Our harbour and lake wardens clear floating litter by hand from skiffs, which is slow and risky near quays. We want a battery-powered uncrewed catamaran that one warden steers from the bank to gather litter from the surface.

1. Quantity: 200 a year.
2. Clear a strip at least 400 mm wide, and make 1.5 m/s while collecting.
3. Hold 10 kg of floating litter, to be emptied at the bank. Whatever holds the catch must also bear its full weight in air.
4. Run for 4 hours on one charge at a slow patrol of about 0.8 m/s.
5. Weigh at most 10 kg ready to run, without catch, and lift with one hand.
6. Pack into 1,100 x 600 x 350 mm, with detachable parts off or folded.
7. Float in 120 mm of water.
8. Nothing thicker than 8 mm may reach the moving parts of the drive. Weed must be cleared at the bank with hand tools.
9. Take a 100 N push on its foremost point, against a quay, without lasting damage.
10. Send a live picture, light the water ahead at dusk and show the battery's state on board.
11. Stop driving within 2 seconds of losing its radio link, and have a switch on board that cuts all drive.
12. Live in sun, rain, fresh water and harbour salt water, and stay afloat when swamped.
13. Offer an open, self-draining place on top, at least 180 x 90 mm, for small things taken out by hand.

The maker is a small-craft builder with its own assembly shop. It can call on suppliers for plastics forming and moulding, composites, sheet metal, machining, castings, welding, printing, textiles and electronics.

---

**Requirements worked into loads**

- Lifting: I budget 8 kg and design the lifting path for 90 N. That is too little: at my estimate of 8.8 kg the boat alone weighs 86 N, and at the 10 kg allowed, with a full net still hooked on, it weighs (10 + 10) x 9.81 = 196 N, so it could break loose from its handle and drop on someone's feet. Before release, the whole path from handle to hull must be worked out and proof-loaded for 196 N with a margin for jerks, which the model below doesn't have yet and which may cost some weight. The deckhouse's 2 mm shell comes first: each foot of the handle pulls 98 N at 77 mm inboard of its post, which bends the shell by up to 98 x 0.077 = 7.5 N m.
- Full catch in air: 10 kg x 9.81 = 98 N at the stern.
- Drag: I estimate 40 N for the collector and 8 N for the hulls at 2 m/s. At 1.5 m/s that falls to 48 x (1.5/2)² = 27 N.
- Quay: 100 N aft on one front corner.

**1. Leave the catch in the water**

A basket between the hulls is the obvious choice. But two floats 131 mm wide and about 760 mm long have at most 0.2 m² of waterplane, so 10 kg sinks them at least 50 mm further. From a draft of 80 mm that gives 130 mm, which breaks the limit. I tow the catch in a net bag instead. Two wire hoops 404 mm apart hold it open, and ten foam floats carry it. A drawcord opens its tail at the bank.

**2. A straight path for litter**

Two cheeks flare at 18 degrees to a clear mouth of 449 mm. They lead into a tunnel 246 mm wide at its roof, then through a chute to the net. The cheeks reach about 36 mm under water. They are 1.5 mm aluminium 5052-H32, run back under the tunnel's roof as deep beams, and are riveted to a 1.2 mm guide roof. Plates inside the hull back their screws.

The net's frame hooks over two pins on the chute, and one captive thumb screw holds it. With the full net hanging at 450 mm aft of amidships, and chute screws at 296 and 366 mm, each aft screw pulls 98 x 154/70/2 = 108 N. Plates of 88 x 20 x 1 mm spread this inside the thin hull.

**3. Two drives outside the litter stream**

One central propeller with a rudder would stand in the path of the litter. Two ducted propellers, 378 mm apart under the floats, keep the tunnel free and steer by unequal thrust.

- Size: the flat under each float is 76 mm above the keel, so a 72 mm duct and its 2 mm plate just fit. The propeller is 60 mm.
- Torque: 18 N at 2 m/s through 1,919 mm² of disc ideally takes 61 W, or 0.09 N m at 6,300 rpm. The motor gives 0.0147 N m/A x 15 A = 0.22 N m, and 0.26 N m at the 18 A limit. The rest covers losses in blades and duct.
- No reducer: the propeller fits over the magnet bell, so the 4 mm shaft only locates it and takes thrust astern. Two water-lubricated polymer bushes carry it. The motor is flooded, so there is no shaft seal to wear.

**4. Keep weed and fingers out**

An aluminium channel closes the space between the keel's ramp and the duct. Its 73 slots, 4.5 mm wide, have 6,580 mm² of opening, 3.4 times the disc. They lie along the flow, which sweeps leaves off them. At the outlet, vanes and a ring leave 5.9 mm. Four screws free a guard and two free a tail cone, all from outside.

**5. Shells for 200 boats**

Injection tools for shells over 800 mm long are hard to justify at this volume, and laminating is slow. I form ASA sheet, which stands the sun, on one-sided tools: 1.85 mm walls for the hull and 2.1 mm for the deck. That asks for draft, generous rounds and a joint that forgives scatter. The hull's rim therefore sits inside the deck's skirt in a 1 mm adhesive seam, well above the water.

Four foam blocks, 3.3 litres in all, are there to keep the swamped boat afloat.

**6. One handle to lift by**

The handle is a 14 mm bar of aluminium 6061-T4. Taken as a simple beam, it sees 196 x 208/4 = 10.2 N m, or 38 MPa. Plates of 100 x 28 x 2 mm spread its pull under the deckhouse's floor. Two wing screws pass the load to posts on the deck, and bulkheads beside the posts tie the deck to the hull. A drained well under the handle gives room for fingers and small finds. With the wing screws out, the deckhouse swings open 135 degrees on its stern hinge.

**7. Power, picture and stop**

Two bought 11.1 V, 12 Ah packs hold 266 Wh, or 66 W for 4 hours. Each stands under its own hatch and feeds its own drive through a 25 A fuse and 30 A plugs. The board sends neutral pulses within 1 second of losing the link. The main switch cuts both drives without the microcontroller.

Radio, camera, lamps, voltmeter, motors and speed controllers are bought. The drives' leads of 2.5 mm² run in clips on the tunnel's roof. Each motor's 6.7 mm cable enters by a gland. Leads to the camera unit and deckhouse end in sealed M8 plugs, so both units are wired on the bench.

**How each family is made**

- Hull, deck, deckhouse, liner and lids: formed ASA, then routed or drilled.
- Guide, chute, guards and plates: laser-cut aluminium, folded where needed. Parts that lie in water are powder-coated or anodised, except the thrusters' mount plates, which are still bare. The long edges of roof, cheeks and chute are broken 0.3 mm so that powder holds.
- Net frame: sawn bars and laser-cut sides, welded. Hoops and float rods: stainless 316 wire.
- Posts, lug pins, bearing tubes, shafts and collars: turned. Handle: bent from bar.
- Bulkheads and battery shelves: laser-cut ABS. Foam blocks: sawn. Gaskets: die-cut.
- Propellers, motor bases, cones, hinge, camera housing and board tray: printed PA12, which needs no tools.
- Ducts: moulded PA6-GF30, since 400 a year need true bores and stiff walls.

**Order of assembly**

1. Build the thrusters, deck, deckhouse, guide, chute and net as units.
2. Fit plates, rivet nuts, glands, heat spreaders and thrusters to the hull.
3. Add controllers, bulkheads with foam and shelves, then the board and its power plugs.
4. Bond on the deck, then the well liner.
5. Through the hatches, fit radio, the other plugs and packs. Close the lids.
6. Pin the deckhouse. Screw on guide, chute and guards, then hook on the net.

For service, radio, packs and plugs come out by the hatches. The guards and tail cones come off from below and astern.

**Check against the brief**

1. 200 a year: the processes suit it; suppliers' capacity is to be confirmed.
2. Strip: met, 449 mm. Speed: to be tested; I expect about 1.8 m/s with the net.
3. 10 kg afloat and hanging: the chute's screws are worked out for 98 N. The frame, its hooks, the net and its cord lock aren't yet, and must be before the test with a full net.
4. Four hours: to be tested. At full rated current, 333 W empties the packs in about 48 minutes. At 0.8 m/s, towing takes 48 x (0.8/2)² x 0.8 = 6 W, and radio, camera and lamps about 12 W; the drives' losses must stay under the other 48 W.
5. Mass: the budget is 8 kg, and my piece-by-piece estimate is 8.8 kg. Both are under 10 kg; to be weighed. Lifting with one hand: missed until the lifting path bears 196 N with a margin for jerks.
6. Packed size: met, about 981 x 532 x 300 mm with net off and aerial folded.
7. Water depth: about 87 mm at the stern by estimate, under 120 mm; to be confirmed afloat.
8. Openings: met, 5.9 mm at the widest passage's throat. Cleaning by hand tools: met.
9. Quay push: probably missed. I estimate 143 MPa in the cheek against a yield of 193, and yielding from about 135 N, for a push 76 mm above the keel. But the bow rides high, so the cheek's lower corner touches first, at 35 mm: by the lever, 143 x 130/90 = 207 MPa. The cheek's front must be stiffened from that corner up to the roof before the test.
10. Picture and lights: met, by a camera and two headlamps. Battery's state: missed, since diodes join the packs ahead of the voltmeter and it shows only the fuller one. Each pack needs its own reading.
11. Link loss: 1 second by design, to be tested. Cut-off switch: met.
12. Weather: to be tested in use; the materials and seals are chosen for it, except that the rotors' stainless 420 pits in salt water and needs a coating, and the bare mount plates need anodising. Swamped flotation: to be tested, with only about 0.5 kg to spare, which a stronger lifting path may use up; the foam must grow with it.
13. Open place: met, 198 x 108 mm at its floor, with two drains.

Still open: the ducts' tops lie only about 14 mm under water, so they may draw air at full power astern; the board must then limit it. If the boat is set down on a single guard bar, that bar comes close to yield, so the guard needs wider bars. A few short flange ends are out of the router's reach and need a file.

design.py (build123d, millimetres) builds the pieces and their assembly, and ends with product, the parts list, where each made piece names the folder of its shop programs. Its other words: bodies: what moves as one, the first standing still; joins: how the copies of a body hold; joints: a tree, each at 0 in the pose drawn; after: joints that move first; holds_by: the pair that keeps a setting, or hand, or load; stops: copies that meet at the end of a range; cables: drawn only; order: each copy with the way it comes from, and how far; show: about six seconds of the product at work; comes_out: pulls right out; along: threaded on before the wire is fixed; slings: cloth or cord fast to two bodies; in_place: wound, tied or threaded where it sits; carries: the load of its use; yearly: how many are made in a year; spec: the ratings, loads, sizes and flows of such a product; drives: what moves each axis; tools: tool points with their payload; balances: it walks, flies, swims or balances. Part 1 of 4:

FILE: design.py
import math
from functools import cache

from build123d import *

# Litter-collecting catamaran: x runs aft from amidships, y to starboard, z up from the keel.

# Formed shells
HULL_WALL, DECK_WALL, HOUSE_WALL, WELL_WALL = 1.85, 2.1, 2.0, 1.6  # walls after forming
RIM_Z, LEDGE_Z, DECK_Z = 168, 182, 208
ROOF_Z, DECK_UNDER = RIM_Z + HULL_WALL, DECK_Z - DECK_WALL
SKIRT = 8  # a forming tool runs on so far past the trim line

# Deck. The rim's starboard half, from the bow notch round to the stern notch: x, y and radius of each corner.
RIM = [(-260, 114, 8), (-345, 131, 300), (-443, 190, 25), (-335, 243, 330), (-200, 266, 900), (90, 266, 3000), (414, 254, 28), (414, 112, 26), (384, 100, 8)]
RIM_DRAFT, RIM_R, LEDGE_W, COVE_R = 2, 5, 9, 3
SIDE_DRAFT, DECK_R = 12, 8
SHEER_X, SHEER_R = -250, 1250  # the bows fall away on this radius
LAP, LAP_DRAFT, SEAM = 11.2, 1.5, 1  # the lower hull's rim seats in the round of the deck's skirt; the adhesive between them takes up the shells' scatter
GLUE_LINE = 0.15

# Lower hull. The starboard float, clockwise from the stem: x and y at the tunnel's roof and at the chine.
HULL_Y, CHINE_Z, CHINE_R = 189, 76, 4
FLOAT_SIDES = [((-390, 191), (-362, 191)), ((-390, 203), (-362, 200)), ((-360, 220), (-332, 215)), ((-295, 236), (-272, 231)), ((-190, 253), (-175, 249)), ((-40, 254), (-40, 250)), ((130, 254), (130, 250)), ((280, 248), (275, 244)), ((360, 245), (350, 240)), ((398, 243), (386, 238)), ((398, 215), (386, 212)),
               ((398, 152), (386, 155)), ((398, 123), (386, 128)), ((360, 123), (350, 128)), ((270, 123), (265, 128)), ((100, 123), (100, 127)), ((-100, 123), (-100, 127)), ((-205, 123), (-195, 127)), ((-290, 149), (-270, 149)), ((-360, 172), (-334, 169)), ((-390, 181), (-362, 180)), ((-390, 191), (-362, 191))]
# The boat floats at a mean draft of 80, a degree by the stern; the net rides on its own floats.
# The keel, from the stem to the ramp of 36 degrees that feeds the thruster: x and half breadth at the chine, the bilge and the flat
KEEL = [((-320, 0), (-270, 0), (-215, 0)), ((-320, 7), (-270, 5), (-215, 4)), ((-290, 18), (-250, 15), (-198, 9)), ((-205, 47), (-195, 43), (-165, 31)), ((-100, 54), (-95, 50), (-85, 40)), ((100, 54), (70, 50), (60, 40)),
        ((225, 52), (135, 49), (115, 39)), ((290, 47), (178, 45), (155, 36)), ((290, 30), (178, 30), (155, 24)), ((290, 0), (178, 0), (155, 0))]
BILGE, KEEL_TOP = 16, CHINE_Z + 6
BILGE_Z = CHINE_Z + HULL_WALL

# Deckhouse, starboard half from the nose aft: foot of the wall, outer and inner edge of the coaming, edge of the sunken floor.
HOUSE_FRONT = [((-223, 0), (-142, 0), (-127, 0), (-74, 0)), ((-215, 42), (-135, 64), (-120, 60), (-72, 45)), ((-202, 80), (-111, 124), (-97, 118), (-66, 82))]
HOUSE_SIDE = [HOUSE_FRONT[-1], ((-185, 126), (-101, 145), (-88, 137), (-63, 94)), ((-160, 182), (-84, 172), (-74, 161), (-56, 108)), ((-110, 211), (-54, 186), (-48, 171), (-40, 118)), ((-40, 219), (-10, 189), (-10, 174), (-10, 119)), ((70, 222), (70, 189), (60, 174), (60, 119)),
              ((190, 222), (190, 187), (130, 172), (130, 119)), ((280, 222), (280, 186), (180, 171), (175, 119)), ((325, 222), (320, 185), (206, 170), (197, 119)), ((346, 222), (340, 185), (224, 170), (213, 119)), ((346, 200), (340, 170), (224, 156), (213, 104))]
COAMING_Z, COAMING_FALL, COAMING_R = 273, 0.11, 5  # height amidships, fall aft, edge radius
FLOOR_Z, FLOOR_FALL = 246, 0.06
HOUSE_GAP = 0.3  # shut, it stands on its posts, just clear of the deck
STEP_X, HOUSE_END, AFT_DIP = 224, 340, 19  # the aft panel dips between the coamings
SCREEN_FOOT, SCREEN_SLOPE, SCREEN_SINK = (-197, 0, 234), 45, 3  # the sunk windscreen
SCREEN = [(-2, 0, 90), (12, 55, 12), (116, 101, 11)]  # up the slope, across, radius
LAMP_FIRST, LAMP_STEP, LAMPS = (-162, 120, 222), (27, 17, 19), 3  # foot of the first scoop's back wall, and on to the next
SCOOP_W, SCOOP_DRAFT, SCOOP_FALL, LAMP_UP, LAMP_D, LAMP_HOLE = 8, 20, 10, 7.5, 7, 7.1
METER_AT, METER_YAW, METER_LEAN = (260, -204.5, 227), 3, 45
METER_L, METER_W, METER_WINDOW = 46, 28, (43, 17.5)
WIRE_NOTCH = (-213, -42, 9)  # x, y and width of the gap for the camera's leads
WELL_X, WELL_L, WELL_W, WELL_R, LIP_Z = 79, 254, 164, 11, 225
LIP_INSET = 4.5

# Well liner
LINER_FLANGE, LINER_LEDGE_Z, LINER_LEDGE_W = 8.5, 179, 19
LINER_FLOOR, LINER_BRIM = 1.4, 1.4  # the sheet thins most in the floor and the flange
DRAIN_X, DRAIN_D = (10, 150), 6

# Handle, wing screws and their posts
HANDLE_X, HANDLE_SPAN, HANDLE_H, HANDLE_D, HANDLE_R = 68, 208, 43, 14, 24
GRIP_L, GRIP_D = 92, 30
POST_X, POST_Y, PAD_Z, PAD_D = 76, 181, 266, 18
POST_D, POST_H = 12, PAD_Z - HOUSE_WALL - DECK_Z
TAP_DEPTH, BORE_DEPTH = 16, 19  # M6 in the posts and the handle
BACKING = (44, 22, 2)
HANDLE_PLATE = (100, 28, BACKING[2])  # spreads the pull of each foot along the deckhouse's floor, out to the edge of its flat
M3_HOLE, M3_SINK, M4_HOLE, M6_HOLE, PILOT = 3.4, 6.8, 4.5, 6.6, 2.3
WING_TURNS, WING_ANGLES = 15, (10, 55)

# Stern hinge and main switch
HINGE_X, HINGE_Z, HINGE_OPEN = 349, 218, 135  # so far past its dead point, its weight holds it open in a breeze
HINGE_L, HINGE_PLATE, KNUCKLE_D, KNUCKLE_L, PIN_D, PIN_L = 100, (346.5, 366, 4), 9, 40, 3, 60
HINGE_SCREW_X, HINGE_SCREW_PITCH = 358, 41
PIN_SEAT, PIN_KNURL = 3, (3.1, 8)  # the pin's knurled end: diameter and length
STAY_AT, STAY_BIGHT, STAY_D, STAY_EYE = (102, 150), (290, 72, 223), 2, (12, 1)  # its screw on the deck; the far corner of its fold; cord; eyes
NOTCH_X = 336  # the leaf passes under the aft panel from here on
SWITCH_AT, SWITCH_HOLE = (357.5, 84), 6.2

# Hatches under the deckhouse: length and width of the lids, and the places of their middles
PACK_HATCH, AFT_HATCH = (-18, 153), (242, 144)  # over the packs, and over the speed controllers
SIDE_LID, SIDE_HATCHES = (158, 106), [(x, s * y) for x, y in (PACK_HATCH, AFT_HATCH) for s in (-1, 1)]
BAY_LID, BAY_X = (124, 192), -124
LID_LAP, LID_EDGE, HATCH_R, HATCH_DRAFT = 15, 6.5, 20, 5
HATCH_RISE, HATCH_FOOT, HATCH_ROUND, HATCH_ROOT = 7, 10.4, 2.5, 1  # the raised rim: height, width, inner round of its top, outer round of its root
LID_T, LID_PLAY = 2.25, 0.9  # the lid is a formed pan that sits over the rim, stiff enough for a screw at each corner
GASKET_W, GASKET_T, GASKET_SET = 6, 6, 3.8  # extra-soft closed-cell EPDM sponge (ASTM D1056 2A0, 10 kPa) on the rim: width, free and squeezed
NUT_HOLE, NUT_D, NUT_HEAD = 6, 9, 1  # closed-end rivet nuts M4
LID_Z, LID_DEPTH = DECK_Z + NUT_HEAD, HATCH_RISE + GASKET_SET - NUT_HEAD
THUMB_HEAD = (12, 5)
GLAND_HOLE, GLAND_H, GLAND_BORE, GLAND_NUT, GLAND_THREAD = 12.2, 21, 6.8, (12, 18, 5), 10  # cable glands M12 x 1.5
GLAND_SEAL, SEAL_SET = (12, 17, 1.5), 1.2  # its rubber washer: bore, outside, free thickness; squeezed
SOCKET_HOLE, SOCKET_FACE, SOCKET_TAIL, PLUG_OUTLET = 10.2, 8, 10, (20, 0, 14.5)  # M8 circular connectors to IEC 61076-2-104, in a bush M10 x 0.75
CAMERA_SOCKET, LOOM_SOCKET, CHARGE_AT, BREATHER_AT = (-125, -112), (240, 50), (-130, 122), (256, -50)
CHARGE_RISE, CLINCH_M3 = 8, (4.2, 6.3, 1.5)  # clinch nuts: hole, outside and height

# Fittings on the deck
ANTENNA_AT, ANTENNA_YAW, ANTENNA_PIVOT, ANTENNA_L, ANTENNA_D, SWIVEL_Z = (-242, -180), -15, 26, 135, 12, 13
SMA_HOLE = 6.5  # SMA bulkhead socket, 1/4-36
PLUG_X, PLUG_Z, PLUG_HOLE, PLUG_D = -114, 193, 10, 15

# Camera unit, in its own frame: x across, y up, z forward from the back of the housing
CAMERA_X, CAMERA_Z = -242, 247
CAMERA_W, CAMERA_H, CAMERA_DEPTH, CAMERA_R, CAMERA_WALL = 102, 30, 25, 11, 2
HUMP_W, HUMP_H, LENS_UP, LENS_D = 46, 7, 3, 14
HEADLAMP_X, HEADLAMP_D = 35, 22
CAMERA_SCREWS = [(x, y) for x in (-18, 18) for y in (-10, 12)]
CAMERA_LEAD, GROMMET_HOLE, WEEP_D = (0, -8), 9, 3
BRACKET_T, BRACKET_W, FOOT_L, FOOT_SCREW_X, FOOT_SCREW_Y = 2, 32, 16, 11, 9
NUT_PLATE, NUT_PLATE_EDGE = (24, 100, 1.5), 5  # under the deck at the camera and at the hinge

# Inside the floats
BULKHEAD_X, BULKHEAD_T = (-110, 90), 2
TRAY_Z, TRAY_T, TRAY_W, TAB_W = 99, 4, 63.2, 30
SHELF_Z, SHELF_W = 166, 68
PACK_X, PACK_Y, PACK, PACK_R, PACK_PLAY = -33, 159.5, (70, 57, 112), 9, 0.5  # each pack stands on end under its hatch, and lifts straight out
PACK_Z, PACK_PAD, PULL_LOOP = TRAY_Z + TRAY_T, (30, 20, 6), (36, 4, 15)  # the lid holds it down by a pad on its head
FOAM_Z, FOAM_H, FOAM_W, AFT_FOAM_L = 102, 60, 104, 120  # the four blocks keep the swamped boat afloat; their foam is closed-cell XPS board of 30 kg/m3, bonded with polyurethane
BOW_FOAM_L, BOW_FOAM_TAPER = 200, 8
BOARD, BOARD_HOLES, BOARD_POST, BOARD_T = (78, 150), [(x, y) for x in (-34, 34) for y in (-70, 0, 70)], 8.5, 1.6
BOARD_X, BOARD_R, BOARD_Z = -131, 3, ROOF_Z + BOARD_POST
XT60 = (15.5, 8.1, 14, 8, 12)  # sockets: width, height, length, depth; length of the plug's grip
XH2, XH3, XH4, XH5 = ((width, 5.8, 7, 5, 3) for width in (7.4, 9.9, 12.4, 14.9))  # JST XH, pitch 2.5
PH2, PH3, PH4 = ((width, 4.5, 6, 4.5, 2) for width in (5.9, 7.9, 9.9))  # JST PH, pitch 2
PACK_SOCKET_Y, DRIVE_SOCKET_Y = 52, 22  # on the board's aft edge
XT60_PINS = (16.35, 7.2, 2.7)  # from that edge, pitch and hole of XT60PW
# Each kind of lead has a plug of its own, so that none fits where it would do harm: kind, x and y of the board's sockets
LEAD_SOCKETS = {"port charger": (XH2, -33, -38), "starboard charger": (XH2, -33, 54), "switch": (XH3, -33, 38), "radio": (XH4, -33, -16), "deckhouse": (XH5, -33, 17),
                "headlamps": (PH2, -33, -54), "port signal": (PH3, -20, -68), "starboard signal": (PH3, -20, 68)}
SHELF_SOCKET, LEAD_SLOT_X = (24, 152), 54  # each pack's socket stands upright under its hatch, with 18 free for a finger on each side of the plug; its leads come up again through a slot
SOCKET_FLANGE, SOCKET_PITCH, SOCKET_RISE = (34, 16, 3), 25, 8  # XT60E-M, for panels: flange, pitch of its two M3 screws, and height of its mouth
RADIO_PLACE, RADIO, RADIO_PORT_X, RADIO_PORT_Y, SMA_H = (245, -103), (36, 60, 14), -12, (20, 5, -12), 7  # on the tunnel's roof, with its sockets under the port aft hatch: to the board, the camera and the antenna
RADIO_PORTS = (XH4, PH4)  # 12 V comes in at the first, and 5 V leaves by the second
CLIP_X, CLIP_Y = (20, 170), 103

# Thruster, in its own frame: z aft from the duct's mouth, y up
THRUSTER_X, DUCT_D, DUCT_BORE, DUCT_L = 328, 72, 62, 52
THROAT_Z, TAIL_L, PAD_BOSS, INSERT_HOLE = 42, 21, 8.4, (2, 5.5)  # the inserts' holes: radius and depth
TAIL_PLAY, TAIL_SCREW_Z, TAIL_SEAT_R, TAIL_SINK = 0.2, 46, 34, 1  # with two screws out, the tail cone comes off and bares the propeller
AXIS_Z = DUCT_D / 2
MOUNT_HOLES = [(x, z) for x in (-8, 8) for z in (17, 36)]  # four M3, 16 x 19
MOUNT_PLATE, STUD_Y, STUD_L = (32, 90, 2), 40, 12  # its nuts are reached from below, beside the duct
PAD_FACE_Z, MOUNT_X = CHINE_Z - MOUNT_PLATE[2], THRUSTER_X + (MOUNT_HOLES[0][1] + MOUNT_HOLES[1][1]) / 2
RING_R = 24  # between the vanes, against fingers and the net; it leaves gaps of 5.9, wider than the guard's slots
HUB_D, HUB_L, WEB = 34, 10, (2, 5)
ARM_ANGLES, ARM_FOOT_R, ARM_SEAT_R, ARM_SCREW_Z = (45, 135, 225, 315), 32.5, DUCT_D / 2, 6
ARM_HOLE, ARM_SEAT_W, PRINT_PLAY, CRUSH_RIB = 3.2, 7.3, 0.3, (0.6, 2.3)  # the printed feet have play all round, and two ribs each (radius, offset) that give as they centre the motor
TUBE_L, BUSH_SEAT, BUSH_L, BUSH_FLANGE = 30, 5.5, 6, (9.5, 0.75)  # flanged polymer bushes 4 x 5.5 x 6, which the water lubricates
BUSH_BORE, BUSH_D, END_PLAY = 4.05, 5.55, 0.15  # pressed into the reamed tube; the play at each end, set with a feeler gauge at the collar
SPIGOT_D, SPIGOT_PRESS, TUBE_FLANGE_D, STATOR_PLAY = 10, 0.06, 14, 0.05  # the tube is turned from the shaft's steel and grows with it; its knurled spigot sits in the printed base
STATOR_Z, STATOR_L, STATOR_D, STATOR_BORE, AIR_GAP = 12, 16, 24, 12, 0.5
BELL_Z, BELL_D, BELL_END, BELL_HUB_Z = 11, 30, 35, TUBE_L + BUSH_FLANGE[1] + END_PLAY
SHAFT_D, SHAFT_START, FLAT_DEPTH, FLAT = 4, -7, 0.5, (-5.5, -1.5)
JOURNAL_D = 3.96  # ground so up to the rotor's seat, since the bushes close to 4 as they are pressed in
COLLAR_D, COLLAR_L, COLLAR_BORE, SET_SCREW_L = 11, 5.4, 4, 4
SET_SCREW_Z = -BUSH_FLANGE[1] - END_PLAY - COLLAR_L / 2
PROP_D, PROP_PITCH, PROP_END, PROP_SCREW_R, BLADES = 60, 54, 38, 8, 3
BLADE = [(12, 19, 3.2), (19, 23, 2.6), (24, 26, 2.0), (28, 23, 1.6), (31, 14, 1.3)]  # radius, chord, thickness
NOSE_L, NOSE_ANGLES, NOSE_EAR, NOSE_SCREW = 28, ARM_ANGLES[2:], (7, 14.7, 8), (16, -4.4)  # two ears (radii, length) take its screws (radius of their seats, z) from below
LEAD_Y, LEAD_HOLE, MOTOR_CABLE, MOTOR_CORE = 11, 7.2, 6.7, 2.3  # three thin-walled cores of 1.5 mm2 in a PUR sheath
# The guard is a channel from the ramp to the duct's flange, so the duct draws from the depth of the keel. With four screws out, it drops off and bares cable, arms and nose cone.
GUARD_X, GUARD_W, GUARD_T, GUARD_Z, GUARD_GAP = (160, 192, THRUSTER_X + 9), 80, 2, 3.5, 0.4  # front of its floor, front and end of its walls; floor and screw heads lie above the keel
REBATE_X, REBATE_Z, REBATE_SLOPE, REBATE_R, REBATE_EDGE = GUARD_X[0] - 2, GUARD_Z + GUARD_T + NUT_HEAD, 30, 8, 2  # a step in the keel hides the floor's front edge, and takes its two screws
GUARD_SLOT, GUARD_BAR, GUARD_RIB, GUARD_ROWS, FLOOR_SLOTS, WALL_SLOTS, WALL_SLOT_Z = (21, 4.5), 2.5, 5, 5, 9, 4, 16  # the slots lie along the flow, which sweeps leaves off them
HULL_GAP = 1.5  # from the walls to the formed hull, which scatters by 0.5
FLANGE_T, FLANGE_W, GUARD_LUG = 2.5, GUARD_W - 2 * GUARD_T - 0.2, (8, 9, -16)  # the duct's flange, and its lugs for the guard's walls: width, length and y
KEEL_SCREW = (172, 22)
GLAND_X, SPREADER_X, SPREADER_W, SPREADER_T = 298, (305, 372), 90, 1.5
FIN_H, FIN_GAP = 80, 38  # the inboard fin holds the speed controller up under the hatch
ESC, ESC_Y, ESC_Z = (52, 24, 10), 33, 130

# Bow guide. Its cheeks run on under the bows as two deep beams.
GUIDE_X, GUIDE_Y, GUIDE_FLARE, GUIDE_T = -538, 226, 18, 1.2
CHEEK_T, CHEEK_R, CHEEK_FLANGE = 1.5, 1.5, 22
EDGE_BREAK = 0.3  # at 45 degrees, on both faces of the long cut edges of roof, cheeks and chute
CHEEK_L, CHEEK_H, CHEEK_HEEL, CHEEK_TAIL = 342, 132, 200, 20  # full depth as far as the heel
GUIDE_Z = RIM_Z - NUT_HEAD - CHEEK_T
CHEEK_RIVET, RIVET_HOLE = (42, -13), 3.3
CHEEK_SCREWS = [(215, -10), (330, -10)]
GUIDE_PLATE, GUIDE_PLATE_OFFSET = (30, 18, 1), 2.5  # a plate inside the hull backs each of their rivet nuts; its middle lies so far outboard of the nut
HANGER_W, HANGER_RIVET_X, HANGER_SCREW_X = 13, -265, -238

# Stern chute and net frame
CHUTE_X, CHUTE_W, CHUTE_H, CHUTE_T, CHUTE_R = (284, 440), 236, 125.5, 1.2, 1.2
TOW_X, TOW_PITCH, TOW_Y, TOW_PLATE = 331, 70, 108, (88, 20, 1)  # the chute's screws stand close to its walls, on plates inside the hull
CHUTE_SCREWS = [(TOW_X + k * TOW_PITCH / 2, s * TOW_Y) for k in (-1, 1) for s in (-1, 1)]
CHUTE_Z = RIM_Z - NUT_HEAD
WING_FLARE, WING = 20, [(0, 27), (16, 27), (26, 87), (8, CHUTE_H), (0, CHUTE_H)]  # length and depth; the wings reach out to the floats
CHUTE_LIP, AFT_LIP, FOOT_LIP = 8.5, (12, CHUTE_H - 2), (CHUTE_X[0] + 4, CHUTE_X[1] - 2)  # the walls' free edges are flanged outward: width, depths of the aft lip, ends of the lower one
ROOF_LIP = CHUTE_W - 12  # the roof's aft edge is flanged down over this width, under the frame's cap
FRAME_W, FRAME_T, VENT_D = 260, 2, 4
BAR, BAR_WALL = (20, 15), 1.2
BAR_X, BAR_Z, CAP_Z = CHUTE_X[1] + BAR[0] / 2, 177.5, CHUTE_Z + BAR[1] / 2
SILL, SILL_Z = (20, 3), 12  # a flat bar near the depth of the keel, which litter floats over
FRAME_SCREW_X, FRAME_KNOB, CLINCH_M4, TIES, TIE_PITCH = 428, (9, 6), (5.4, 7.9, 2), 9, 28.5
LUG_Z, HOOK_W, HOOK_L = 51, 7.6, 12  # the frame's sides hook down over two pins, which take the net's pull
LUG_D, LUG_L, LUG_NECK, LUG_LEAD_IN, LUG_WASHER = 16, 15, (7, 3.2), 0.8, (4.3, 12, 1)  # each hook sits in a neck (diameter, width) between shoulder and head, so the frame ties the walls together
LUG_NECK_Z = (FRAME_W - FRAME_T - CHUTE_W) / 2
BAR_RIVET_Y = -69
RETAINER, RETAINER_HOLE = (7.5, 0.8), 8.1  # a washer inside the cap keeps the frame's screw captive
SIDE_TIE_Z, SIDE_TIE_WEB, TIE_SLOT = (70, 135), 5, (2.2, 3.2)

# Net
HOOP_X, HOOP_Z, HOOP_R, HOOP_CORNER, WIRE_D = 466, 44, 226, 20, 3
HOOP_FLAT, HOOP_FOOT, HOOP_SPRING = 38, 120, 12  # under water the hoops draw in to a flat
JET_ROOM, KNEE_R = 45, 10  # the front hoop curves round each jet, which has spread to a radius of 40 there
HOOP_SPAN, NET_RISE, ROD_ANGLE, ROD_END, ROD_STOP = 404, 7, 14, 12, (6, 5)
FLOATS, FLOAT_L, FLOAT_D = 5, 80, 56  # five fill the rod between its lashings
MESHES, TWINE_R, WAIST, TAIL_DISH = 48, 1, (0.2, 0.28), 50
HOOP_TIES = (1, 3, 4, 5, 7)  # eighths of the way round
WAIST_LOOP = 10  # a tie from each waist of the net runs round the rod between two floats
CORD_RING, CORD_L, CORD_LOCK = 7, 70, (11, 18)  # the tail is gathered by a drawcord, and opens to tip the catch out

UP = (Align.CENTER, Align.CENTER, Align.MIN)
DOWN = (Align.CENTER, Align.CENTER, Align.MAX)


def sin(a):
    return math.sin(math.radians(a))


def cos(a):
    return math.cos(math.radians(a))


def tan(a):
    return math.tan(math.radians(a))


def coaming_z(x):
    return COAMING_Z - COAMING_FALL * x


def floor_z(x):
    return FLOOR_Z - FLOOR_FALL * x


def panel_z(x):
    return coaming_z(x) - AFT_DIP * (x - STEP_X) / (HOUSE_END - STEP_X)


def both_sides(half):
    return half + [(x, -y, *rest) for x, y, *rest in reversed(half) if y]


def lid_screws(lid):
    return [(i * (lid[0] / 2 - LID_EDGE), k * (lid[1] / 2 - LID_EDGE)) for i in (-1, 1) for k in (-1, 1)]


def at(place, x=0, y=0, z=0):
    return (place * Pos(x, y, z)).position


def way(place, x=0, y=0, z=1):
    return at(place, x, y, z) - place.position


# Places that several pieces share
SIDES = (-1, 1)  # port, starboard
HATCHES = [(x, y, SIDE_LID) for x, y in SIDE_HATCHES] + [(BAY_X, 0, BAY_LID)]
LID_SCREWS = [(x + u, y + v) for x, y, lid in HATCHES for u, v in lid_screws(lid)]
THUMB_SCREWS = 8  # the first of them, on the packs' lids
CHEEKS = [Pos(GUIDE_X, s * GUIDE_Y, GUIDE_Z) * Rot(0, 0, -s * GUIDE_FLARE) for s in SIDES]
GUIDE_SCREWS = [(p.X, s * p.Y) for p in (at(CHEEKS[1], *screw) for screw in CHEEK_SCREWS) for s in SIDES] + [(HANGER_SCREW_X, 0)]
HINGE_SCREWS = [(HINGE_SCREW_X, k * HINGE_SCREW_PITCH) for k in (-1, 0, 1)]
FOOT_SCREWS = [(CAMERA_X + FOOT_SCREW_X, s * FOOT_SCREW_Y) for s in SIDES]
DECK_HOLES = {NUT_HOLE: LID_SCREWS + [STAY_AT], M3_HOLE: HINGE_SCREWS + FOOT_SCREWS, M6_HOLE: [(POST_X, s * POST_Y) for s in SIDES], SMA_HOLE: [ANTENNA_AT], SWITCH_HOLE: [SWITCH_AT], SOCKET_HOLE: [CAMERA_SOCKET, LOOM_SOCKET], GLAND_HOLE: [CHARGE_AT, BREATHER_AT]}
ROOF_HOLES = {NUT_HOLE: GUIDE_SCREWS + CHUTE_SCREWS + [(x, 0) for x in DRAIN_X]}
STUD_HOLES = [(THRUSTER_X + z, math.copysign(STUD_Y, x)) for x, z in MOUNT_HOLES]
STUDS = [(x, s * HULL_Y + y) for s in SIDES for x, y in STUD_HOLES]
STERN_HOLES = {M3_HOLE: STUDS, GLAND_HOLE: [(GLAND_X, s * HULL_Y) for s in SIDES]}
KEEL_SCREWS = [(KEEL_SCREW[0], s * HULL_Y + k * KEEL_SCREW[1]) for s in SIDES for k in SIDES]
HULL_HOLES = {RIM_Z: ROOF_HOLES, CHINE_Z: STERN_HOLES, REBATE_Z: {NUT_HOLE: KEEL_SCREWS}}
PLUG = Pos(PLUG_X, -RIM[4][1] + LEDGE_W + (PLUG_Z - LEDGE_Z) * tan(SIDE_DRAFT), PLUG_Z) * Rot(90 - SIDE_DRAFT, 0, 0)
METER = Pos(METER_AT) * Rot(0, 0, METER_YAW) * Rot(METER_LEAN, 0, 0)
METER_CUT = Pos(METER_AT) * Rot(0, 0, METER_YAW) * Pos(0, HOUSE_WALL / 2 * sin(METER_LEAN))
HANDLE = Pos(HANDLE_X, 0, floor_z(HANDLE_X)) * Rot(0, math.degrees(math.atan(FLOOR_FALL)), 0)
SCOOPS = [Pos(LAMP_FIRST[0] + k * LAMP_STEP[0], s * (LAMP_FIRST[1] + k * LAMP_STEP[1]), LAMP_FIRST[2] + k * LAMP_STEP[2]) * Rot(0, -SCOOP_FALL, 0) for s in SIDES for k in range(LAMPS)]
LAMP_SEATS = [scoop * Rot(0, SCOOP_DRAFT, 0) * Pos(0, 0, LAMP_UP) * Rot(0, -90, 0) for scoop in SCOOPS]
CAMERA = Plane((CAMERA_X, 0, CAMERA_Z), (0, -1, 0), (-1, 0, 0)).location
THRUSTERS = [Plane((THRUSTER_X, s * HULL_Y, AXIS_Z), (0, 1, 0), (1, 0, 0)).location for s in SIDES]
PAD_PLACES = [Pos(x, PAD_FACE_Z - AXIS_Z, z) * Rot(-90, 0, 0) for x, z in MOUNT_HOLES]
TAIL_PLACES = [Pos(0, 0, TAIL_SCREW_Z) * Rot(0, s * 90, 0) for s in SIDES]  # on the axis, z outward
GUARD_PLACES = [Pos(s * FLANGE_W / 2, GUARD_LUG[2], GUARD_LUG[1] / 2) * Rot(0, s * 90, 0) for s in SIDES]  # on the duct's lugs, z outward
STAY_EYES = [Pos(*STAY_AT, DECK_Z + NUT_HEAD), HANDLE * Pos(0, HANDLE_SPAN / 2, -HOUSE_WALL - HANDLE_PLATE[2] - STAY_EYE[1])]
ANTENNA = Pos(*ANTENNA_AT, DECK_Z) * Rot(0, 0, ANTENNA_YAW)
HOOPS = [Plane((HOOP_X + k * HOOP_SPAN, 0, HOOP_Z + k * HOOP_SPAN * tan(NET_RISE)), (0, 1, 0), (1, 0, 0)).location for k in (0, 1)]
TAIL_EYE = HOOPS[1] * Pos(0, HOOP_R / 3, -TAIL_DISH)
ROD_L = round(HOOP_SPAN / cos(NET_RISE)) + 2 * ROD_END
RODS = [Pos(HOOP_X + HOOP_SPAN / 2, s * (HOOP_R + WIRE_D) * cos(ROD_ANGLE), HOOP_Z + HOOP_SPAN / 2 * tan(NET_RISE) + (HOOP_R + WIRE_D) * sin(ROD_ANGLE)) * Rot(0, 90 - NET_RISE, 0) for s in SIDES]


# Outlines and lofts for the formed shells. Each shell is its outside less the face that lies one wall further in.

def outline(corners, inset=0.0, z=0.0):
    """A clockwise outline of lines and arcs through corners (x, y, radius), drawn in by inset."""
    arcs = []
    for a, b, c in zip(corners[-1:] + corners, corners, corners[1:] + corners[:1]):
        u, v = Vector(b[0] - a[0], b[1] - a[1]).normalized(), Vector(c[0] - b[0], c[1] - b[1]).normalized()
        turn = 1 if u.cross(v).Z < 0 else -1
        m, n = Vector(u.Y, -u.X) * turn, Vector(v.Y, -v.X) * turn
        centre = Vector(b[0], b[1], z) + (m + n) * (b[2] / (1 + m.dot(n)))
        arcs.append([centre - w * (b[2] - turn * inset) for w in (m, (m + n).normalized(), n)])
    edges = []
    for arc, after in zip(arcs, arcs[1:] + arcs[:1]):
        edges += [Edge.make_three_point_arc(*arc), Edge.make_line(arc[2], after[0])]
    return Wire(edges)


def box_corners(x, length, width, r):
    return both_sides([(x - length / 2, width / 2, r), (x + length / 2, width / 2, r)])


def drafted(corners, z0, inset0, z1, inset1):
    return Solid.make_loft([outline(corners, inset0, z0), outline(corners, inset1, z1)], ruled=True)


def faired(points):
    """Points on the fair curve that a polygon guides: its corners are cut twice."""
    points = [Vector(p) for p in points]
    for _ in range(2):
        cuts = [a + (b - a) * t for a, b in zip(points, points[1:]) for t in (0.25, 0.75)]
        points = [points[0], *cuts[1:-1], points[-1]]
    return points


def blend(first, corner, last, count=5):
    """Rings on the round between three rings."""
    return [[a * (1 - t) ** 2 + b * (2 * t * (1 - t)) + c * t ** 2 for a, b, c in zip(first, corner, last)] for t in (k / (count - 1) for k in range(count))]


def toward(ring, other, distance):
    return [a + (b - a).normalized() * distance for a, b in zip(ring, other)]


def heading(before, point, after):
    return sum(((b - a).normalized() for a, b in ((before, point), (point, after)) if (b - a).length > 1e-6), Vector())


def inward(ring, distance):
    """The ring drawn in, in plan."""
    ways = [heading(a, p, b) for a, p, b in zip(ring[-1:] + ring, ring, ring[1:] + ring[:1])]
    return [p + Vector(t.Y, -t.X).normalized() * distance for p, t in zip(ring, ways)]


def skin(bands, w, cap, creases=None):
    """A solid lofted through bands of clockwise rings, from a level ring to a flat cap whose outward normal is cap; with w, the face that lies w inside it."""
    rings = bands[0][:1] + [ring for band in bands for ring in band[1:]]
    wires, count = [], len(rings[0])
    seams = creases or [0, count // 2]
    for i, ring in enumerate(rings):
        row = []
        for k, p in enumerate(ring):
            out = heading(rings[max(i - 1, 0)][k], p, rings[min(i + 1, len(rings) - 1)][k]).cross(heading(ring[k - 1], p, ring[(k + 1) % count])).normalized() * math.copysign(1, cap.Z)
            row.append(p - w * (Vector(out.X, out.Y) / (1 - out.Z ** 2) if i == 0 else cap if ring is rings[-1] else out))
        edges = []
        for a, b in zip(seams, seams[1:] + [count]):
            ends = None if creases else [(row[(k + 1) % count] - row[k - 1]) / 2 for k in (a, b)]
            edges.append(Edge.make_spline((row + row)[a:b + 1], ends, parameters=list(range(b - a + 1)), scale=False))
        wires.append(Wire(edges))
    faces, start = [Face(wires[0]), Face(wires[-1])], 0
    for band in bands:
        faces += Shell.make_loft(wires[start:start + len(band)]).faces()
        start += len(band) - 1
    return Solid(Shell(faces))


def root_edges(part, z):
    """The edges where bodies rise from the level face at height z."""
    flats = part.faces().filter_by(GeomType.PLANE).filter_by_position(Axis.Z, z - 0.01, z + 0.01)
    return [edge for face in flats for wire in face.inner_wires() for edge in wire.edges()]


# Lower hull

def float_body(w):
    top, chine = ([Vector(p.X, p.Y, z) for p in faired([s[k] for s in FLOAT_SIDES])[:-1]] for k, z in enumerate((RIM_Z - 2, CHINE_Z)))
    edge = blend(toward(chine, top, CHINE_R), chine, inward(chine, CHINE_R))
    flare = [p + Vector(0, 0, 5) for p in inward(top, -5)]
    cove = blend(toward(top, flare, 2), top, toward(top, chine, 2))
    return skin([[flare, cove[0]], cove, [cove[-1], edge[0]], edge], w, Vector(0, 0, -1))


def keel_body(w):
    rings = []
    for k, z in enumerate((KEEL_TOP, 0, 0)):
        half = faired([s[k] for s in KEEL])
        rings.append([Vector(p.X, HULL_Y + p.Y, z) for p in half] + [Vector(p.X, HULL_Y - p.Y, z) for p in half[-2:0:-1]])
    top, turn, flat = rings
    bilge = blend(toward(turn, top, BILGE), turn, flat, 9)
    neck = [a + (b - a) * (9 / a.Z) for a, b in zip(top, turn)]
    flare = [p + Vector(0, 0, 6) for p in inward(neck, -5)]
    cove = blend(toward(neck, flare, 2), neck, toward(neck, turn, 2))
    return skin([[flare, cove[0]], cove, [cove[-1], bilge[0]], bilge], w, Vector(0, 0, -1))


@cache
def pontoon_body(w):
    with BuildPart() as pontoon:
        add(float_body(w))
        add(keel_body(w))
        with BuildSketch(Plane.XZ.offset(-HULL_Y)) as rebate:
            top, step = REBATE_Z + w, REBATE_X - w * tan(REBATE_SLOPE / 2)
            Polygon((step - (top + 1) / tan(REBATE_SLOPE), -1), (THRUSTER_X, -1), (THRUSTER_X, top), (step, top), align=None)
            fillet(rebate.vertices().sort_by_distance((step, top))[0], REBATE_R + w)
        extrude(amount=GUARD_W, both=True, mode=Mode.SUBTRACT)
        fillet(pontoon.edges(Select.NEW).filter_by(GeomType.BSPLINE), REBATE_EDGE + HULL_WALL - w)
    return pontoon.part


@cache
def hull_body(w=0.0, above=0.0):
    with BuildPart() as body:
        inset = DECK_WALL + SEAM + LAP * tan(RIM_DRAFT) + w - above * tan(LAP_DRAFT)
        extrude(Face(outline(both_sides(RIM), inset, RIM_Z + LAP + above)), LAP + above - w, taper=LAP_DRAFT)
        fillet(body.faces().sort_by(Axis.Z)[0].edges(), RIM_R - w)
        add([pontoon_body(w), pontoon_body(w).mirror(Plane.XZ)])
    return body.part


def make_lower_hull():
    with BuildPart() as hull:
        add(hull_body())
        add(hull_body(HULL_WALL, SKIRT), mode=Mode.SUBTRACT)
        for z, holes in HULL_HOLES.items():
            for d, places in holes.items():
                with Locations([(x, y, z) for x, y in places]):
                    Cylinder(d / 2, 4 * HULL_WALL, mode=Mode.SUBTRACT)
    return hull.part


# Deck

def hatch_corners(lid):
    return box_corners(0, lid[0] - 2 * LID_LAP, lid[1] - 2 * LID_LAP, HATCH_R)


def hatch_boss(lid, reach, height, r, w):
    """A drafted boss whose foot reaches so far beyond a hatch's opening; with w, the face that lies w outside it."""
    foot = reach + w * tan(45 - HATCH_DRAFT / 2)
    with BuildPart() as boss:
        add(drafted(hatch_corners(lid), w, -foot, height + w, height * tan(HATCH_DRAFT) - foot))
        fillet(boss.faces().sort_by(Axis.Z)[-1].edges(), r + w)
    return boss.part


@cache
def deck_body(w=0.0, below=0.0):
    rim, inset = both_sides(RIM), LEDGE_W + w / cos(SIDE_DRAFT)
    with BuildPart() as crown:
        add(drafted(rim, LEDGE_Z - 8, inset - 8 * tan(SIDE_DRAFT), DECK_Z + 2, inset + (DECK_Z + 2 - LEDGE_Z) * tan(SIDE_DRAFT)))
        with BuildSketch(Plane.XZ):
            with BuildLine():
                sheer = CenterArc((SHEER_X, DECK_Z - SHEER_R), SHEER_R - w, 90, 9)
                Polyline(sheer @ 1, ((sheer @ 1).X, RIM_Z), (430, RIM_Z), (430, DECK_Z - w), sheer @ 0)
            make_face()
        extrude(amount=300, both=True, mode=Mode.INTERSECT)
        tops = crown.faces().filter_by(lambda f: f.normal_at().Z > 0.9)
        fillet([e for f in tops for e in f.edges() if abs(e.center().X - SHEER_X) > 0.01], DECK_R - w)
    with BuildPart() as body:
        add(drafted(rim, RIM_Z - below, w - below * tan(RIM_DRAFT), LEDGE_Z - w, w + (LEDGE_Z - w - RIM_Z) * tan(RIM_DRAFT)))
        fillet(body.faces().sort_by(Axis.Z)[-1].edges(), RIM_R - w)
        add(crown.part)
        fillet(root_edges(body, LEDGE_Z - w), COVE_R + w)
        for x, y, lid in HATCHES:  # raised rims keep the water on deck out of the hatches
            with Locations((x, y, DECK_Z)):
                add(hatch_boss(lid, HATCH_FOOT, HATCH_RISE, HATCH_ROUND + DECK_WALL, -w))
        fillet(root_edges(body, DECK_Z - w), HATCH_ROOT + w)
    return body.part


def deck_openings():
    with BuildSketch() as openings:
        for x, y, lid in HATCHES:
            with Locations((x, y)):
                RectangleRounded(lid[0] - 2 * LID_LAP, lid[1] - 2 * LID_LAP, HATCH_R)
        with Locations((WELL_X, 0)):
            RectangleRounded(WELL_L + 6, WELL_W + 6, WELL_R + 3)
    return openings.sketch


def make_deck():
    with BuildPart() as deck:
        add(deck_body())
        add(deck_body(DECK_WALL, SKIRT), mode=Mode.SUBTRACT)
        with BuildSketch(Plane.XY.offset(DECK_Z)):
            add(deck_openings())
            for d, places in DECK_HOLES.items():
                with Locations(places):
                    Circle(d / 2)
        extrude(amount=HATCH_RISE + 1, both=True, mode=Mode.SUBTRACT)
        with Locations(PLUG):
            Cylinder(PLUG_HOLE / 2, 4 * DECK_WALL, mode=Mode.SUBTRACT)
    return deck.part


# Deckhouse

def house_rings():
    """Foot, outer and inner edge of the coaming, and edge of the floor; and how far round them the front ends and the aft panel begins."""
    rings = []
    for k, height in enumerate((lambda x: DECK_Z, coaming_z, coaming_z, floor_z)):
        front = faired([s[k] for s in HOUSE_FRONT])[:-1]
        half = front + faired([s[k] for s in HOUSE_SIDE])
        aft = [Vector(half[-1].X, half[-1].Y * (1 - i / 10)) for i in range(1, 20)]
        rings.append([Vector(p.X, p.Y, height(p.X)) for p in half + aft + [Vector(p.X, -p.Y) for p in half[:0:-1]]])
    return rings, len(front), len(half) - 1


def screen_floor(w):
    """The deckhouse's front, set back and run on upward."""
    (foot, outer, _, _), front, _ = house_rings()
    rings = []
    for rise in (0, 90, 95):
        half = [foot[k] + (outer[k] - foot[k]) * (rise / (outer[k].Z - DECK_Z)) + Vector(SCREEN_SINK, 0) for k in range(front + 1)]
        half.append(half[-1] + Vector(100, 60))
        rings.append(half + [Vector(p.X, -p.Y, p.Z) for p in half[:0:-1]])
    return skin([rings[:2], rings[1:]], w, Vector(0, 0, 1), [0, front, front + 1, front + 2, front + 3])


def house_skin(w):
    (foot, outer, inner, floor), front, corner = house_rings()
    count = len(foot)
    dips = [1 - max(1 - min(k - corner, count - corner - k) / 5, 0) ** 2 if corner < k < count - corner else 0 for k in range(count)]

    def on_top(ring):
        return [Vector(p.X, p.Y, coaming_z(p.X) + dip * (panel_z(p.X) - coaming_z(p.X))) for p, dip in zip(ring, dips)]

    top = on_top(outer)
    below = [a + (a - b) * (SKIRT / (b.Z - a.Z)) for a, b in zip(foot, top)]
    edge = blend(toward(top, foot, COAMING_R), top, on_top(inward(outer, COAMING_R)))
    hollow = [Vector(p.X, p.Y, floor_z(p.X)) for p in (a * 0.4 + b * 0.6 for a, b in zip(inner, floor))]
    lip = blend(on_top(inward(inner, -COAMING_R)), inner, toward(inner, hollow, COAMING_R))
    bands = [[below, edge[0]], edge, [edge[-1], lip[0]], lip, blend(lip[-1], hollow, floor, 7)]
    return skin(bands, w, Vector(FLOOR_FALL, 0, 1).normalized(), [0, front, corner, count - corner, count - front])


@cache
def house_body(w=0.0):
    with BuildPart() as screen:
        add(Pos(SCREEN_FOOT) * Rot(0, -SCREEN_SLOPE, 0) * drafted(both_sides(SCREEN), -24 - w, 9 - 0.6 * w, 6 - w, -6 - 0.6 * w))
        add(screen_floor(w), mode=Mode.SUBTRACT)
    with BuildPart() as scoop:
        add(drafted(box_corners(-20, 40, SCOOP_W, SCOOP_W / 2 - 0.2), -w, -w * tan(45 - SCOOP_DRAFT / 2), 30, -w / cos(SCOOP_DRAFT) - 30 * tan(SCOOP_DRAFT)))
        fillet(scoop.faces().sort_by(Axis.Z)[0].edges(), 3 + w)
    with BuildPart() as pad:
        Cone(PAD_D / 2 - 0.7 * w + 14 * tan(20), PAD_D / 2 - 0.7 * w, 14, align=DOWN)
        fillet(pad.faces().sort_by(Axis.Z)[-1].edges(), 3 - w)
    with BuildPart() as well:
        add(drafted(box_corners(WELL_X, WELL_L, WELL_W, WELL_R), LIP_Z - w, 2 - w, LIP_Z + 40, -0.5 - w))
        fillet(well.faces().sort_by(Axis.Z)[0].edges(), 2 + w)
    with BuildPart() as body:
        add(house_skin(w))
        add(well.part, mode=Mode.SUBTRACT)
        floor = body.faces().filter_by(GeomType.PLANE).filter_by(lambda f: f.inner_wires())[0]
        fillet(floor.inner_wires()[0].edges(), 4.5 - w)
        with Locations(SCOOPS):
            add(scoop.part, mode=Mode.SUBTRACT)
        if w < HOUSE_WALL:
            fillet(body.edges(Select.NEW), HOUSE_WALL - w)
        add(screen.part, mode=Mode.SUBTRACT)
        with Locations([(POST_X, s * POST_Y, PAD_Z - w) for s in SIDES]):
            add(pad.part)
        with Locations(METER):  # a flat seat on the twisted side
            add(drafted(box_corners(0, METER_L + 4, METER_W + 3, 4), -3 - w, -4 + w / 3, -w, w / 3))
    return body.part


def house_openings():
    with BuildSketch() as openings:
        with Locations((WELL_X, 0)):
            RectangleRounded(WELL_L - 2 * LIP_INSET, WELL_W - 2 * LIP_INSET, WELL_R - LIP_INSET)
        with Locations(Pos(0, 0, -METER_AT[2]) * METER_CUT):
            RectangleRounded(*METER_WINDOW, 3.2)
        with Locations((NOTCH_X + 12, 0)):
            RectangleRounded(24, KNUCKLE_L + 6, 3.2)
        with Locations((WIRE_NOTCH[0] - 4, WIRE_NOTCH[1])):
            RectangleRounded(22, WIRE_NOTCH[2], 3.2)
    return openings.sketch


def make_deckhouse():
    with BuildPart() as house:
        add(house_body())
        add(house_body(HOUSE_WALL), mode=Mode.SUBTRACT)
        split(bisect_by=Plane.XY.offset(DECK_Z + HOUSE_GAP), keep=Keep.TOP)
        with BuildSketch(Plane.XY.offset(DECK_Z - 1)):
            add(house_openings())
        extrude(amount=40, mode=Mode.SUBTRACT)
        with Locations([Pos(POST_X, s * POST_Y, PAD_Z) for s in SIDES] + [HANDLE * Pos(0, s * HANDLE_SPAN / 2) for s in SIDES]):
            Cylinder(M6_HOLE / 2, 4 * HOUSE_WALL, mode=Mode.SUBTRACT)
        with Locations(LAMP_SEATS):
            Cylinder(LAMP_HOLE / 2, 4 * HOUSE_WALL, mode=Mode.SUBTRACT)
    return house.part


@cache
def well_body(w=0.0):
    """The room in the well with a slab over it; with w, the face that lies w outside it."""
    corners, top, floor = box_corners(WELL_X, WELL_L, WELL_W, WELL_R), DECK_Z + LINER_BRIM * (1 - w / WELL_WALL), ROOF_Z + GLUE_LINE + LINER_FLOOR * (1 - w / WELL_WALL)
    with BuildPart() as body:
        add(drafted(corners, LINER_LEDGE_Z - w, 4 - w, top, 2 - w))
        fillet(body.faces().sort_by(Axis.Z)[0].edges(), 3 + w)
        add(drafted(box_corners(WELL_X, WELL_L - 2 * LINER_LEDGE_W, WELL_W - 2 * LINER_LEDGE_W, 20), floor, 9 - w / 3, LINER_LEDGE_Z - w, -w / 3))
        with Locations((WELL_X, 0, top)):
            Box(WELL_L + 100, WELL_W + 100, 10 + w, align=UP)
        fillet(root_edges(body, top), 4.5 - w)
    return body.part


def make_well_liner():
    with BuildPart() as liner:
        with Locations((WELL_X, 0, DECK_Z + LINER_BRIM)):
            Box(WELL_L + 2 * LINER_FLANGE, WELL_W + 2 * LINER_FLANGE, 50, align=DOWN)
        add(well_body(WELL_WALL), mode=Mode.INTERSECT)
        add(well_body(), mode=Mode.SUBTRACT)
        with Locations([(x, 0, ROOF_Z) for x in DRAIN_X]):
            Cylinder(DRAIN_D / 2, 10, mode=Mode.SUBTRACT)
    return liner.part


# Inside the floats

def bulkhead(x, top):
    station = Plane.YZ.offset(x)
    inside = station.to_local_coords(section(pontoon_body(HULL_WALL + GLUE_LINE), station).face())
    with BuildPart() as wall:
        with BuildSketch(Plane.YZ):
            add(inside)
            with Locations((HULL_Y, RIM_Z - 6)):
                Rectangle(200, 50, align=(Align.CENTER, Align.MIN), mode=Mode.SUBTRACT)
                Rectangle(FOAM_W, top - RIM_Z + 6, align=(Align.CENTER, Align.MIN))
            with Locations([(PACK_Y, z + TRAY_T / 2) for z in (TRAY_Z, SHELF_Z)]):
                Rectangle(TAB_W + 0.2, TRAY_T + 0.2, mode=Mode.SUBTRACT)
        extrude(amount=BULKHEAD_T / 2, both=True)
    return wall.part


def make_fore_bulkhead():
    return bulkhead(BULKHEAD_X[0] - BULKHEAD_T / 2, SHELF_Z + TRAY_T + 6)


def make_aft_bulkhead():
    return bulkhead(BULKHEAD_X[1] + BULKHEAD_T / 2, DECK_UNDER - GLUE_LINE)  # ties the deck down beside the post


def plank(width, window_x, window):
    """A board that is tabbed into both bulkheads."""
    span, middle = BULKHEAD_X[1] - BULKHEAD_X[0], sum(BULKHEAD_X) / 2 - PACK_X
    with BuildPart() as board:
        with BuildSketch():
            with Locations((middle, 0)):
                Rectangle(span - BULKHEAD_T - 0.2, width)
                Rectangle(span + BULKHEAD_T - 0.2, TAB_W)
            with Locations((window_x, 0)):
                RectangleRounded(*window, mode=Mode.SUBTRACT)
        extrude(amount=TRAY_T)
    return board.part


def make_battery_tray():
    return plank(TRAY_W, PACK[0] + 10, (60, TAB_W, 6))


def make_battery_shelf():
    with BuildPart() as shelf:  # the starboard one; turned over, it serves to port
        add(plank(SHELF_W, 0, (PACK[0] + 2 * PACK_PLAY, PACK[1] + 2 * PACK_PLAY, 0.5)))
        with BuildSketch():
            with Locations((SHELF_SOCKET[0] - PACK_X, SHELF_SOCKET[1] - PACK_Y)):
                Rectangle(XT60[1] + 0.5, XT60[0] + 0.5)
                with GridLocations(0, SOCKET_PITCH, 1, 2):
                    Circle(M3_HOLE / 2)
            with Locations((LEAD_SLOT_X - PACK_X, SHELF_SOCKET[1] - PACK_Y)):
                SlotOverall(12, 8)
        extrude(amount=TRAY_T, mode=Mode.SUBTRACT)
    return shelf.part


def make_battery_chock():
    with BuildPart() as chock:  # round the pack's rounded foot
        with BuildSketch():
            RectangleRounded(PACK[0] + 12, TRAY_W, 3)
            Rectangle(PACK[0] + 2 * PACK_PLAY, PACK[1] - TRAY_T + 2 * PACK_PLAY + 1, mode=Mode.SUBTRACT)
        extrude(amount=TRAY_T)
    return chock.part


def make_battery_pad():
    with BuildPart() as pad:  # drawn free
        with BuildSketch():
            RectangleRounded(*PACK_PAD[:2], 5)
        extrude(amount=PACK_PAD[2])
    return pad.part

def make_battery_pack():
    length, height, width = PULL_LOOP
    with BuildPart() as pack:
        Box(*PACK, align=UP)
        fillet(pack.edges().filter_by(Axis.X), PACK_R)  # 18650 cells, six by three, in a sleeve
        chamfer([edge for face in pack.faces().filter_by(Axis.X) for edge in face.edges()], 1)
        with BuildSketch(Plane.YZ.offset((PACK[0] + PACK_PAD[0]) / 4)):  # the pull loop of a tape that runs round under the sleeve lies flat on its head
            with Locations((0, PACK[2] + height / 2 - 0.5)):
                SlotOverall(length, height)
                SlotOverall(length - 1.6, height - 1.6, mode=Mode.SUBTRACT)
        extrude(amount=width / 2, both=True)
    return pack.part


def make_bow_foam():
    with BuildPart() as foam:
        with BuildSketch():
            Polygon(*both_sides([(0, FOAM_W / 2), (-BOW_FOAM_L, FOAM_W / 2 - BOW_FOAM_L * tan(BOW_FOAM_TAPER))]), align=None)
        extrude(amount=FOAM_H)
    return foam.part


def make_aft_foam():
    with BuildPart() as foam:
        Box(AFT_FOAM_L, FOAM_W, FOAM_H, align=(Align.MIN, Align.CENTER, Align.MIN))
    return foam.part


def make_heat_spreader():
    (front, back), t = SPREADER_X, SPREADER_T
    with BuildPart() as plate:
        with BuildSketch(Plane.XZ) as side:
            Polygon((front, 0), (back, 0), (back, t), (front + t, t), (front + t, FIN_H), (front, FIN_H), align=None)
            fillet(side.vertices().sort_by_distance((front + t, t))[0], t)
            fillet(side.vertices().sort_by_distance((front, 0))[0], 2 * t)
        extrude(amount=SPREADER_W / 2, both=True)
        fillet(plate.edges().filter_by(Axis.Z).group_by(Axis.X)[-1], 5)
        with Locations((front, 0)):  # clear of the gland
            Box(8 * t, FIN_GAP, FIN_H, align=UP, mode=Mode.SUBTRACT)
        with Locations(STUD_HOLES):
            Cylinder(1.5, t, align=UP, mode=Mode.SUBTRACT)
    return plate.part


def make_tow_plate():
    with BuildPart() as plate:
        with BuildSketch():
            RectangleRounded(*TOW_PLATE[:2], 5)
            with GridLocations(TOW_PITCH, 0, 2, 1):
                Circle(NUT_HOLE / 2, mode=Mode.SUBTRACT)
        extrude(amount=TOW_PLATE[2])
    return plate.part


def make_guide_plate():
    with BuildPart() as plate:
        with BuildSketch():
            with Locations((0, GUIDE_PLATE_OFFSET)):
                RectangleRounded(*GUIDE_PLATE[:2], 5)
            Circle(NUT_HOLE / 2, mode=Mode.SUBTRACT)
        extrude(amount=GUIDE_PLATE[2])
    return plate.part


def make_board_tray():
    with BuildPart() as tray:
        with BuildSketch():
            RectangleRounded(*BOARD, 5)
            with GridLocations(0, BOARD[1] / 2 - 5, 1, 2):
                RectangleRounded(BOARD[0] - 22, BOARD[1] / 2 - 17, 6, mode=Mode.SUBTRACT)
        extrude(amount=2)
        with Locations(BOARD_HOLES):
            Cone(4, 3.5, BOARD_POST, align=UP)
            Cylinder(PILOT / 2, BOARD_POST, align=UP, mode=Mode.SUBTRACT)
    return tray.part


def make_main_board():
    with BuildPart() as board:
        with BuildSketch():
            RectangleRounded(*BOARD, BOARD_R)
            with Locations(BOARD_HOLES):
                Circle(1.6, mode=Mode.SUBTRACT)
            back, pitch, d = XT60_PINS
            with Locations([(BOARD[0] / 2 - back, s * y) for y in (PACK_SOCKET_Y, DRIVE_SOCKET_Y) for s in SIDES]), GridLocations(0, pitch, 1, 2):
                Circle(d / 2, mode=Mode.SUBTRACT)
        extrude(amount=BOARD_T)
    return board.part


def keyed(width, height):
    with BuildSketch() as shape:
        Rectangle(width, height)
        chamfer(shape.vertices().group_by(Axis.X)[-1], height / 4)
    return shape.sketch


def make_socket(width, height, length, depth, _):
    with BuildPart() as socket:  # its mouth lies on z = 0
        Box(width, height, length, align=DOWN)
        extrude(keyed(width - 1.6, height - 1.6), -depth, mode=Mode.SUBTRACT)
    return socket.part


def make_shelf_socket():
    body = make_socket(*XT60)
    with BuildPart() as socket:
        with BuildSketch(Plane.XY.offset(-SOCKET_RISE)):
            RectangleRounded(*SOCKET_FLANGE[:2], 4)
            Rectangle(*XT60[:2], mode=Mode.SUBTRACT)
            with GridLocations(SOCKET_PITCH, 0, 2, 1):
                Circle(M3_HOLE / 2, mode=Mode.SUBTRACT)
        extrude(amount=SOCKET_FLANGE[2])
        add(body)
    return socket.part


def make_plug(width, height, _, depth, grip):
    with BuildPart() as plug:
        extrude(keyed(width - 1.6, height - 1.6), -depth)
        chamfer(plug.faces().sort_by(Axis.Z)[0].edges(), 0.3)
        extrude(keyed(width - 0.4, height - 0.4), grip)
    return plug.part


def potted(size, r):
    with BuildPart() as unit:
        Box(*size, align=UP)
        fillet(unit.edges().filter_by(Axis.Z), r)
        chamfer(unit.faces().sort_by(Axis.Z)[-1].edges(), 1)
    return unit.part


def make_speed_controller():
    return potted(ESC, 3)


def radio_ports():
    return [Pos(RADIO_PORT_X, y, RADIO[2] + kind[2]) * Rot(0, 0, 90) for kind, y in zip(RADIO_PORTS, RADIO_PORT_Y)]


def make_radio():
    sockets = [port * make_socket(*kind) for port, kind in zip(radio_ports(), RADIO_PORTS)]
    with BuildPart() as radio:
        add(potted(RADIO, 3))
        with Locations((5, 0, RADIO[2])), GridLocations(5, 0, 4, 1):  # cooling fins
            Box(2.5, RADIO[1] + 2, 3, align=DOWN, mode=Mode.SUBTRACT)
        add(sockets)
        with Locations((RADIO_PORT_X, RADIO_PORT_Y[2], RADIO[2])):  # SMA socket, 1/4-36
            Cylinder(6.35 / 2, SMA_H, align=UP)
    return radio.part


def make_coax_plug():
    with BuildPart() as plug:  # its seat lies on z = 0
        with Locations((0, 0, -5)):
            add(hex_nut(6.35, 8, 7))
        Cylinder(6.35 / 2, 2, align=UP)
        Cylinder(2, 6, align=UP)
    return plug.part


def make_cable_clip():
    with BuildPart() as clip:
        Box(14, 28, 9, align=UP)
        fillet(clip.edges().filter_by(Axis.X).group_by(Axis.Z)[-1], 2)
        with Locations((0, 0, 1.5)):
            Box(14, 25, 6, align=UP, mode=Mode.SUBTRACT)
    return clip.part


# Hatches

def lid_body(size, w=0.0):
    """The room under a lid with a slab beneath it; with w, the face that lies w outside it."""
    with BuildPart() as body:
        with Locations((0, 0, w)):
            Box(size[0] + 40, size[1] + 40, 10 + w, align=DOWN)
        add(hatch_boss(size, HATCH_FOOT + LID_PLAY, LID_DEPTH, HATCH_ROUND, w))
        fillet(root_edges(body, w), HATCH_ROOT + LID_T - w)
    return body.part


def lid(size):
    outside, inside = lid_body(size, LID_T), lid_body(size)
    with BuildPart() as pan:
        Box(*size, LID_DEPTH + LID_T + 1, align=UP)
        add(outside, mode=Mode.INTERSECT)
        add(inside, mode=Mode.SUBTRACT)
        with Locations(lid_screws(size)):
            Cylinder(M4_HOLE / 2, LID_T, align=UP, mode=Mode.SUBTRACT)
    return pan.part


def gasket(size):
    opening = [side - 2 * LID_LAP for side in size]
    with BuildPart() as ring:  # drawn free; the lid squeezes it until the brim stands on the heads of the rivet nuts
        with BuildSketch():
            RectangleRounded(*[side + 2 * GASKET_W for side in opening], HATCH_R + GASKET_W)
            RectangleRounded(*opening, HATCH_R, mode=Mode.SUBTRACT)
        extrude(amount=GASKET_T)
    return ring.part


def make_side_lid():
    return lid(SIDE_LID)


def make_bay_lid():
    return lid(BAY_LID)


def make_side_gasket():
    return gasket(SIDE_LID)


def make_bay_gasket():
    return gasket(BAY_LID)


# Handle, posts and hinge

def make_handle():
    half = HANDLE_SPAN / 2
    with BuildPart() as handle:
        with BuildLine(Plane.YZ) as path:
            FilletPolyline((-half, 0), (-half, HANDLE_H), (half, HANDLE_H), (half, 0), radius=HANDLE_R)
        with BuildSketch():
            with Locations((0, -half)):
                Circle(HANDLE_D / 2)
        sweep(path=path.line)
        with GridLocations(0, HANDLE_SPAN, 1, 2):
            Cylinder(3, TAP_DEPTH, align=UP, mode=Mode.SUBTRACT)
    return handle.part


def make_grip():
    with BuildPart() as grip:
        with BuildSketch():
            Circle(GRIP_D / 2)
            Circle(HANDLE_D / 2, mode=Mode.SUBTRACT)
        extrude(amount=GRIP_L / 2, both=True)
    return grip.part


def backing(length, width, thickness):
    with BuildPart() as plate:
        with BuildSketch():
            RectangleRounded(length, width, 5)
            Circle(M6_HOLE / 2, mode=Mode.SUBTRACT)
        extrude(amount=thickness)
    return plate.part


def make_backing_plate():
    return backing(*BACKING)


def make_handle_plate():
    return backing(*HANDLE_PLATE)


def make_nut_plate():
    with BuildPart() as plate:
        with BuildSketch():
            with Locations((NUT_PLATE[0] / 2 - NUT_PLATE_EDGE, 0)):
                RectangleRounded(*NUT_PLATE[:2], 5)
            with Locations([(0, y) for _, y in HINGE_SCREWS + FOOT_SCREWS]):
                Circle(CLINCH_M3[0] / 2, mode=Mode.SUBTRACT)
        extrude(amount=NUT_PLATE[2])
    return plate.part


def make_post():
    with BuildPart() as post:
        Cylinder(POST_D / 2, POST_H, align=UP)
        chamfer(post.edges().filter_by(GeomType.CIRCLE), 0.5)
        for face in (Plane.XY, Plane.XY.offset(POST_H).reverse()):
            with Locations(face):
                Cylinder(3, TAP_DEPTH, align=UP, mode=Mode.SUBTRACT)
                Cylinder(2.5, BORE_DEPTH, align=UP, mode=Mode.SUBTRACT)
                Cone(3.3, 2.5, 0.8, align=UP, mode=Mode.SUBTRACT)
    return post.part


def make_hinge_base():
    front, back, deck = HINGE_PLATE[0] - HINGE_X, HINGE_PLATE[1] - HINGE_X, DECK_Z - HINGE_Z
    with BuildPart() as base:
        with Locations(((front + back) / 2, 0, deck)):
            Box(back - front, HINGE_L, HINGE_PLATE[2], align=UP)
        fillet(base.edges().filter_by(Axis.Z), 3)
        with BuildSketch(Plane.XZ):  # lugs
            Circle(KNUCKLE_D / 2)
            Polygon((front, deck), (KNUCKLE_D / 2 + 1, deck), (KNUCKLE_D / 2, 0), (front, 0), align=None)
        extrude(amount=PIN_L / 2, both=True)
        with BuildSketch(Plane.XZ):  # room for the leaf
            with Locations((0, deck + HINGE_PLATE[2])):
                Rectangle(2 * KNUCKLE_D, 2 * KNUCKLE_D, align=(Align.CENTER, Align.MIN))
        extrude(amount=KNUCKLE_L / 2 + 0.3, both=True, mode=Mode.SUBTRACT)
        Cylinder(PIN_SEAT / 2, HINGE_L, rotation=(90, 0, 0), mode=Mode.SUBTRACT)
        with Locations([(x - HINGE_X, y, deck + HINGE_PLATE[2]) for x, y in HINGE_SCREWS]):
            CounterSinkHole(M3_HOLE / 2, M3_SINK / 2, counter_sink_angle=90)
    return base.part
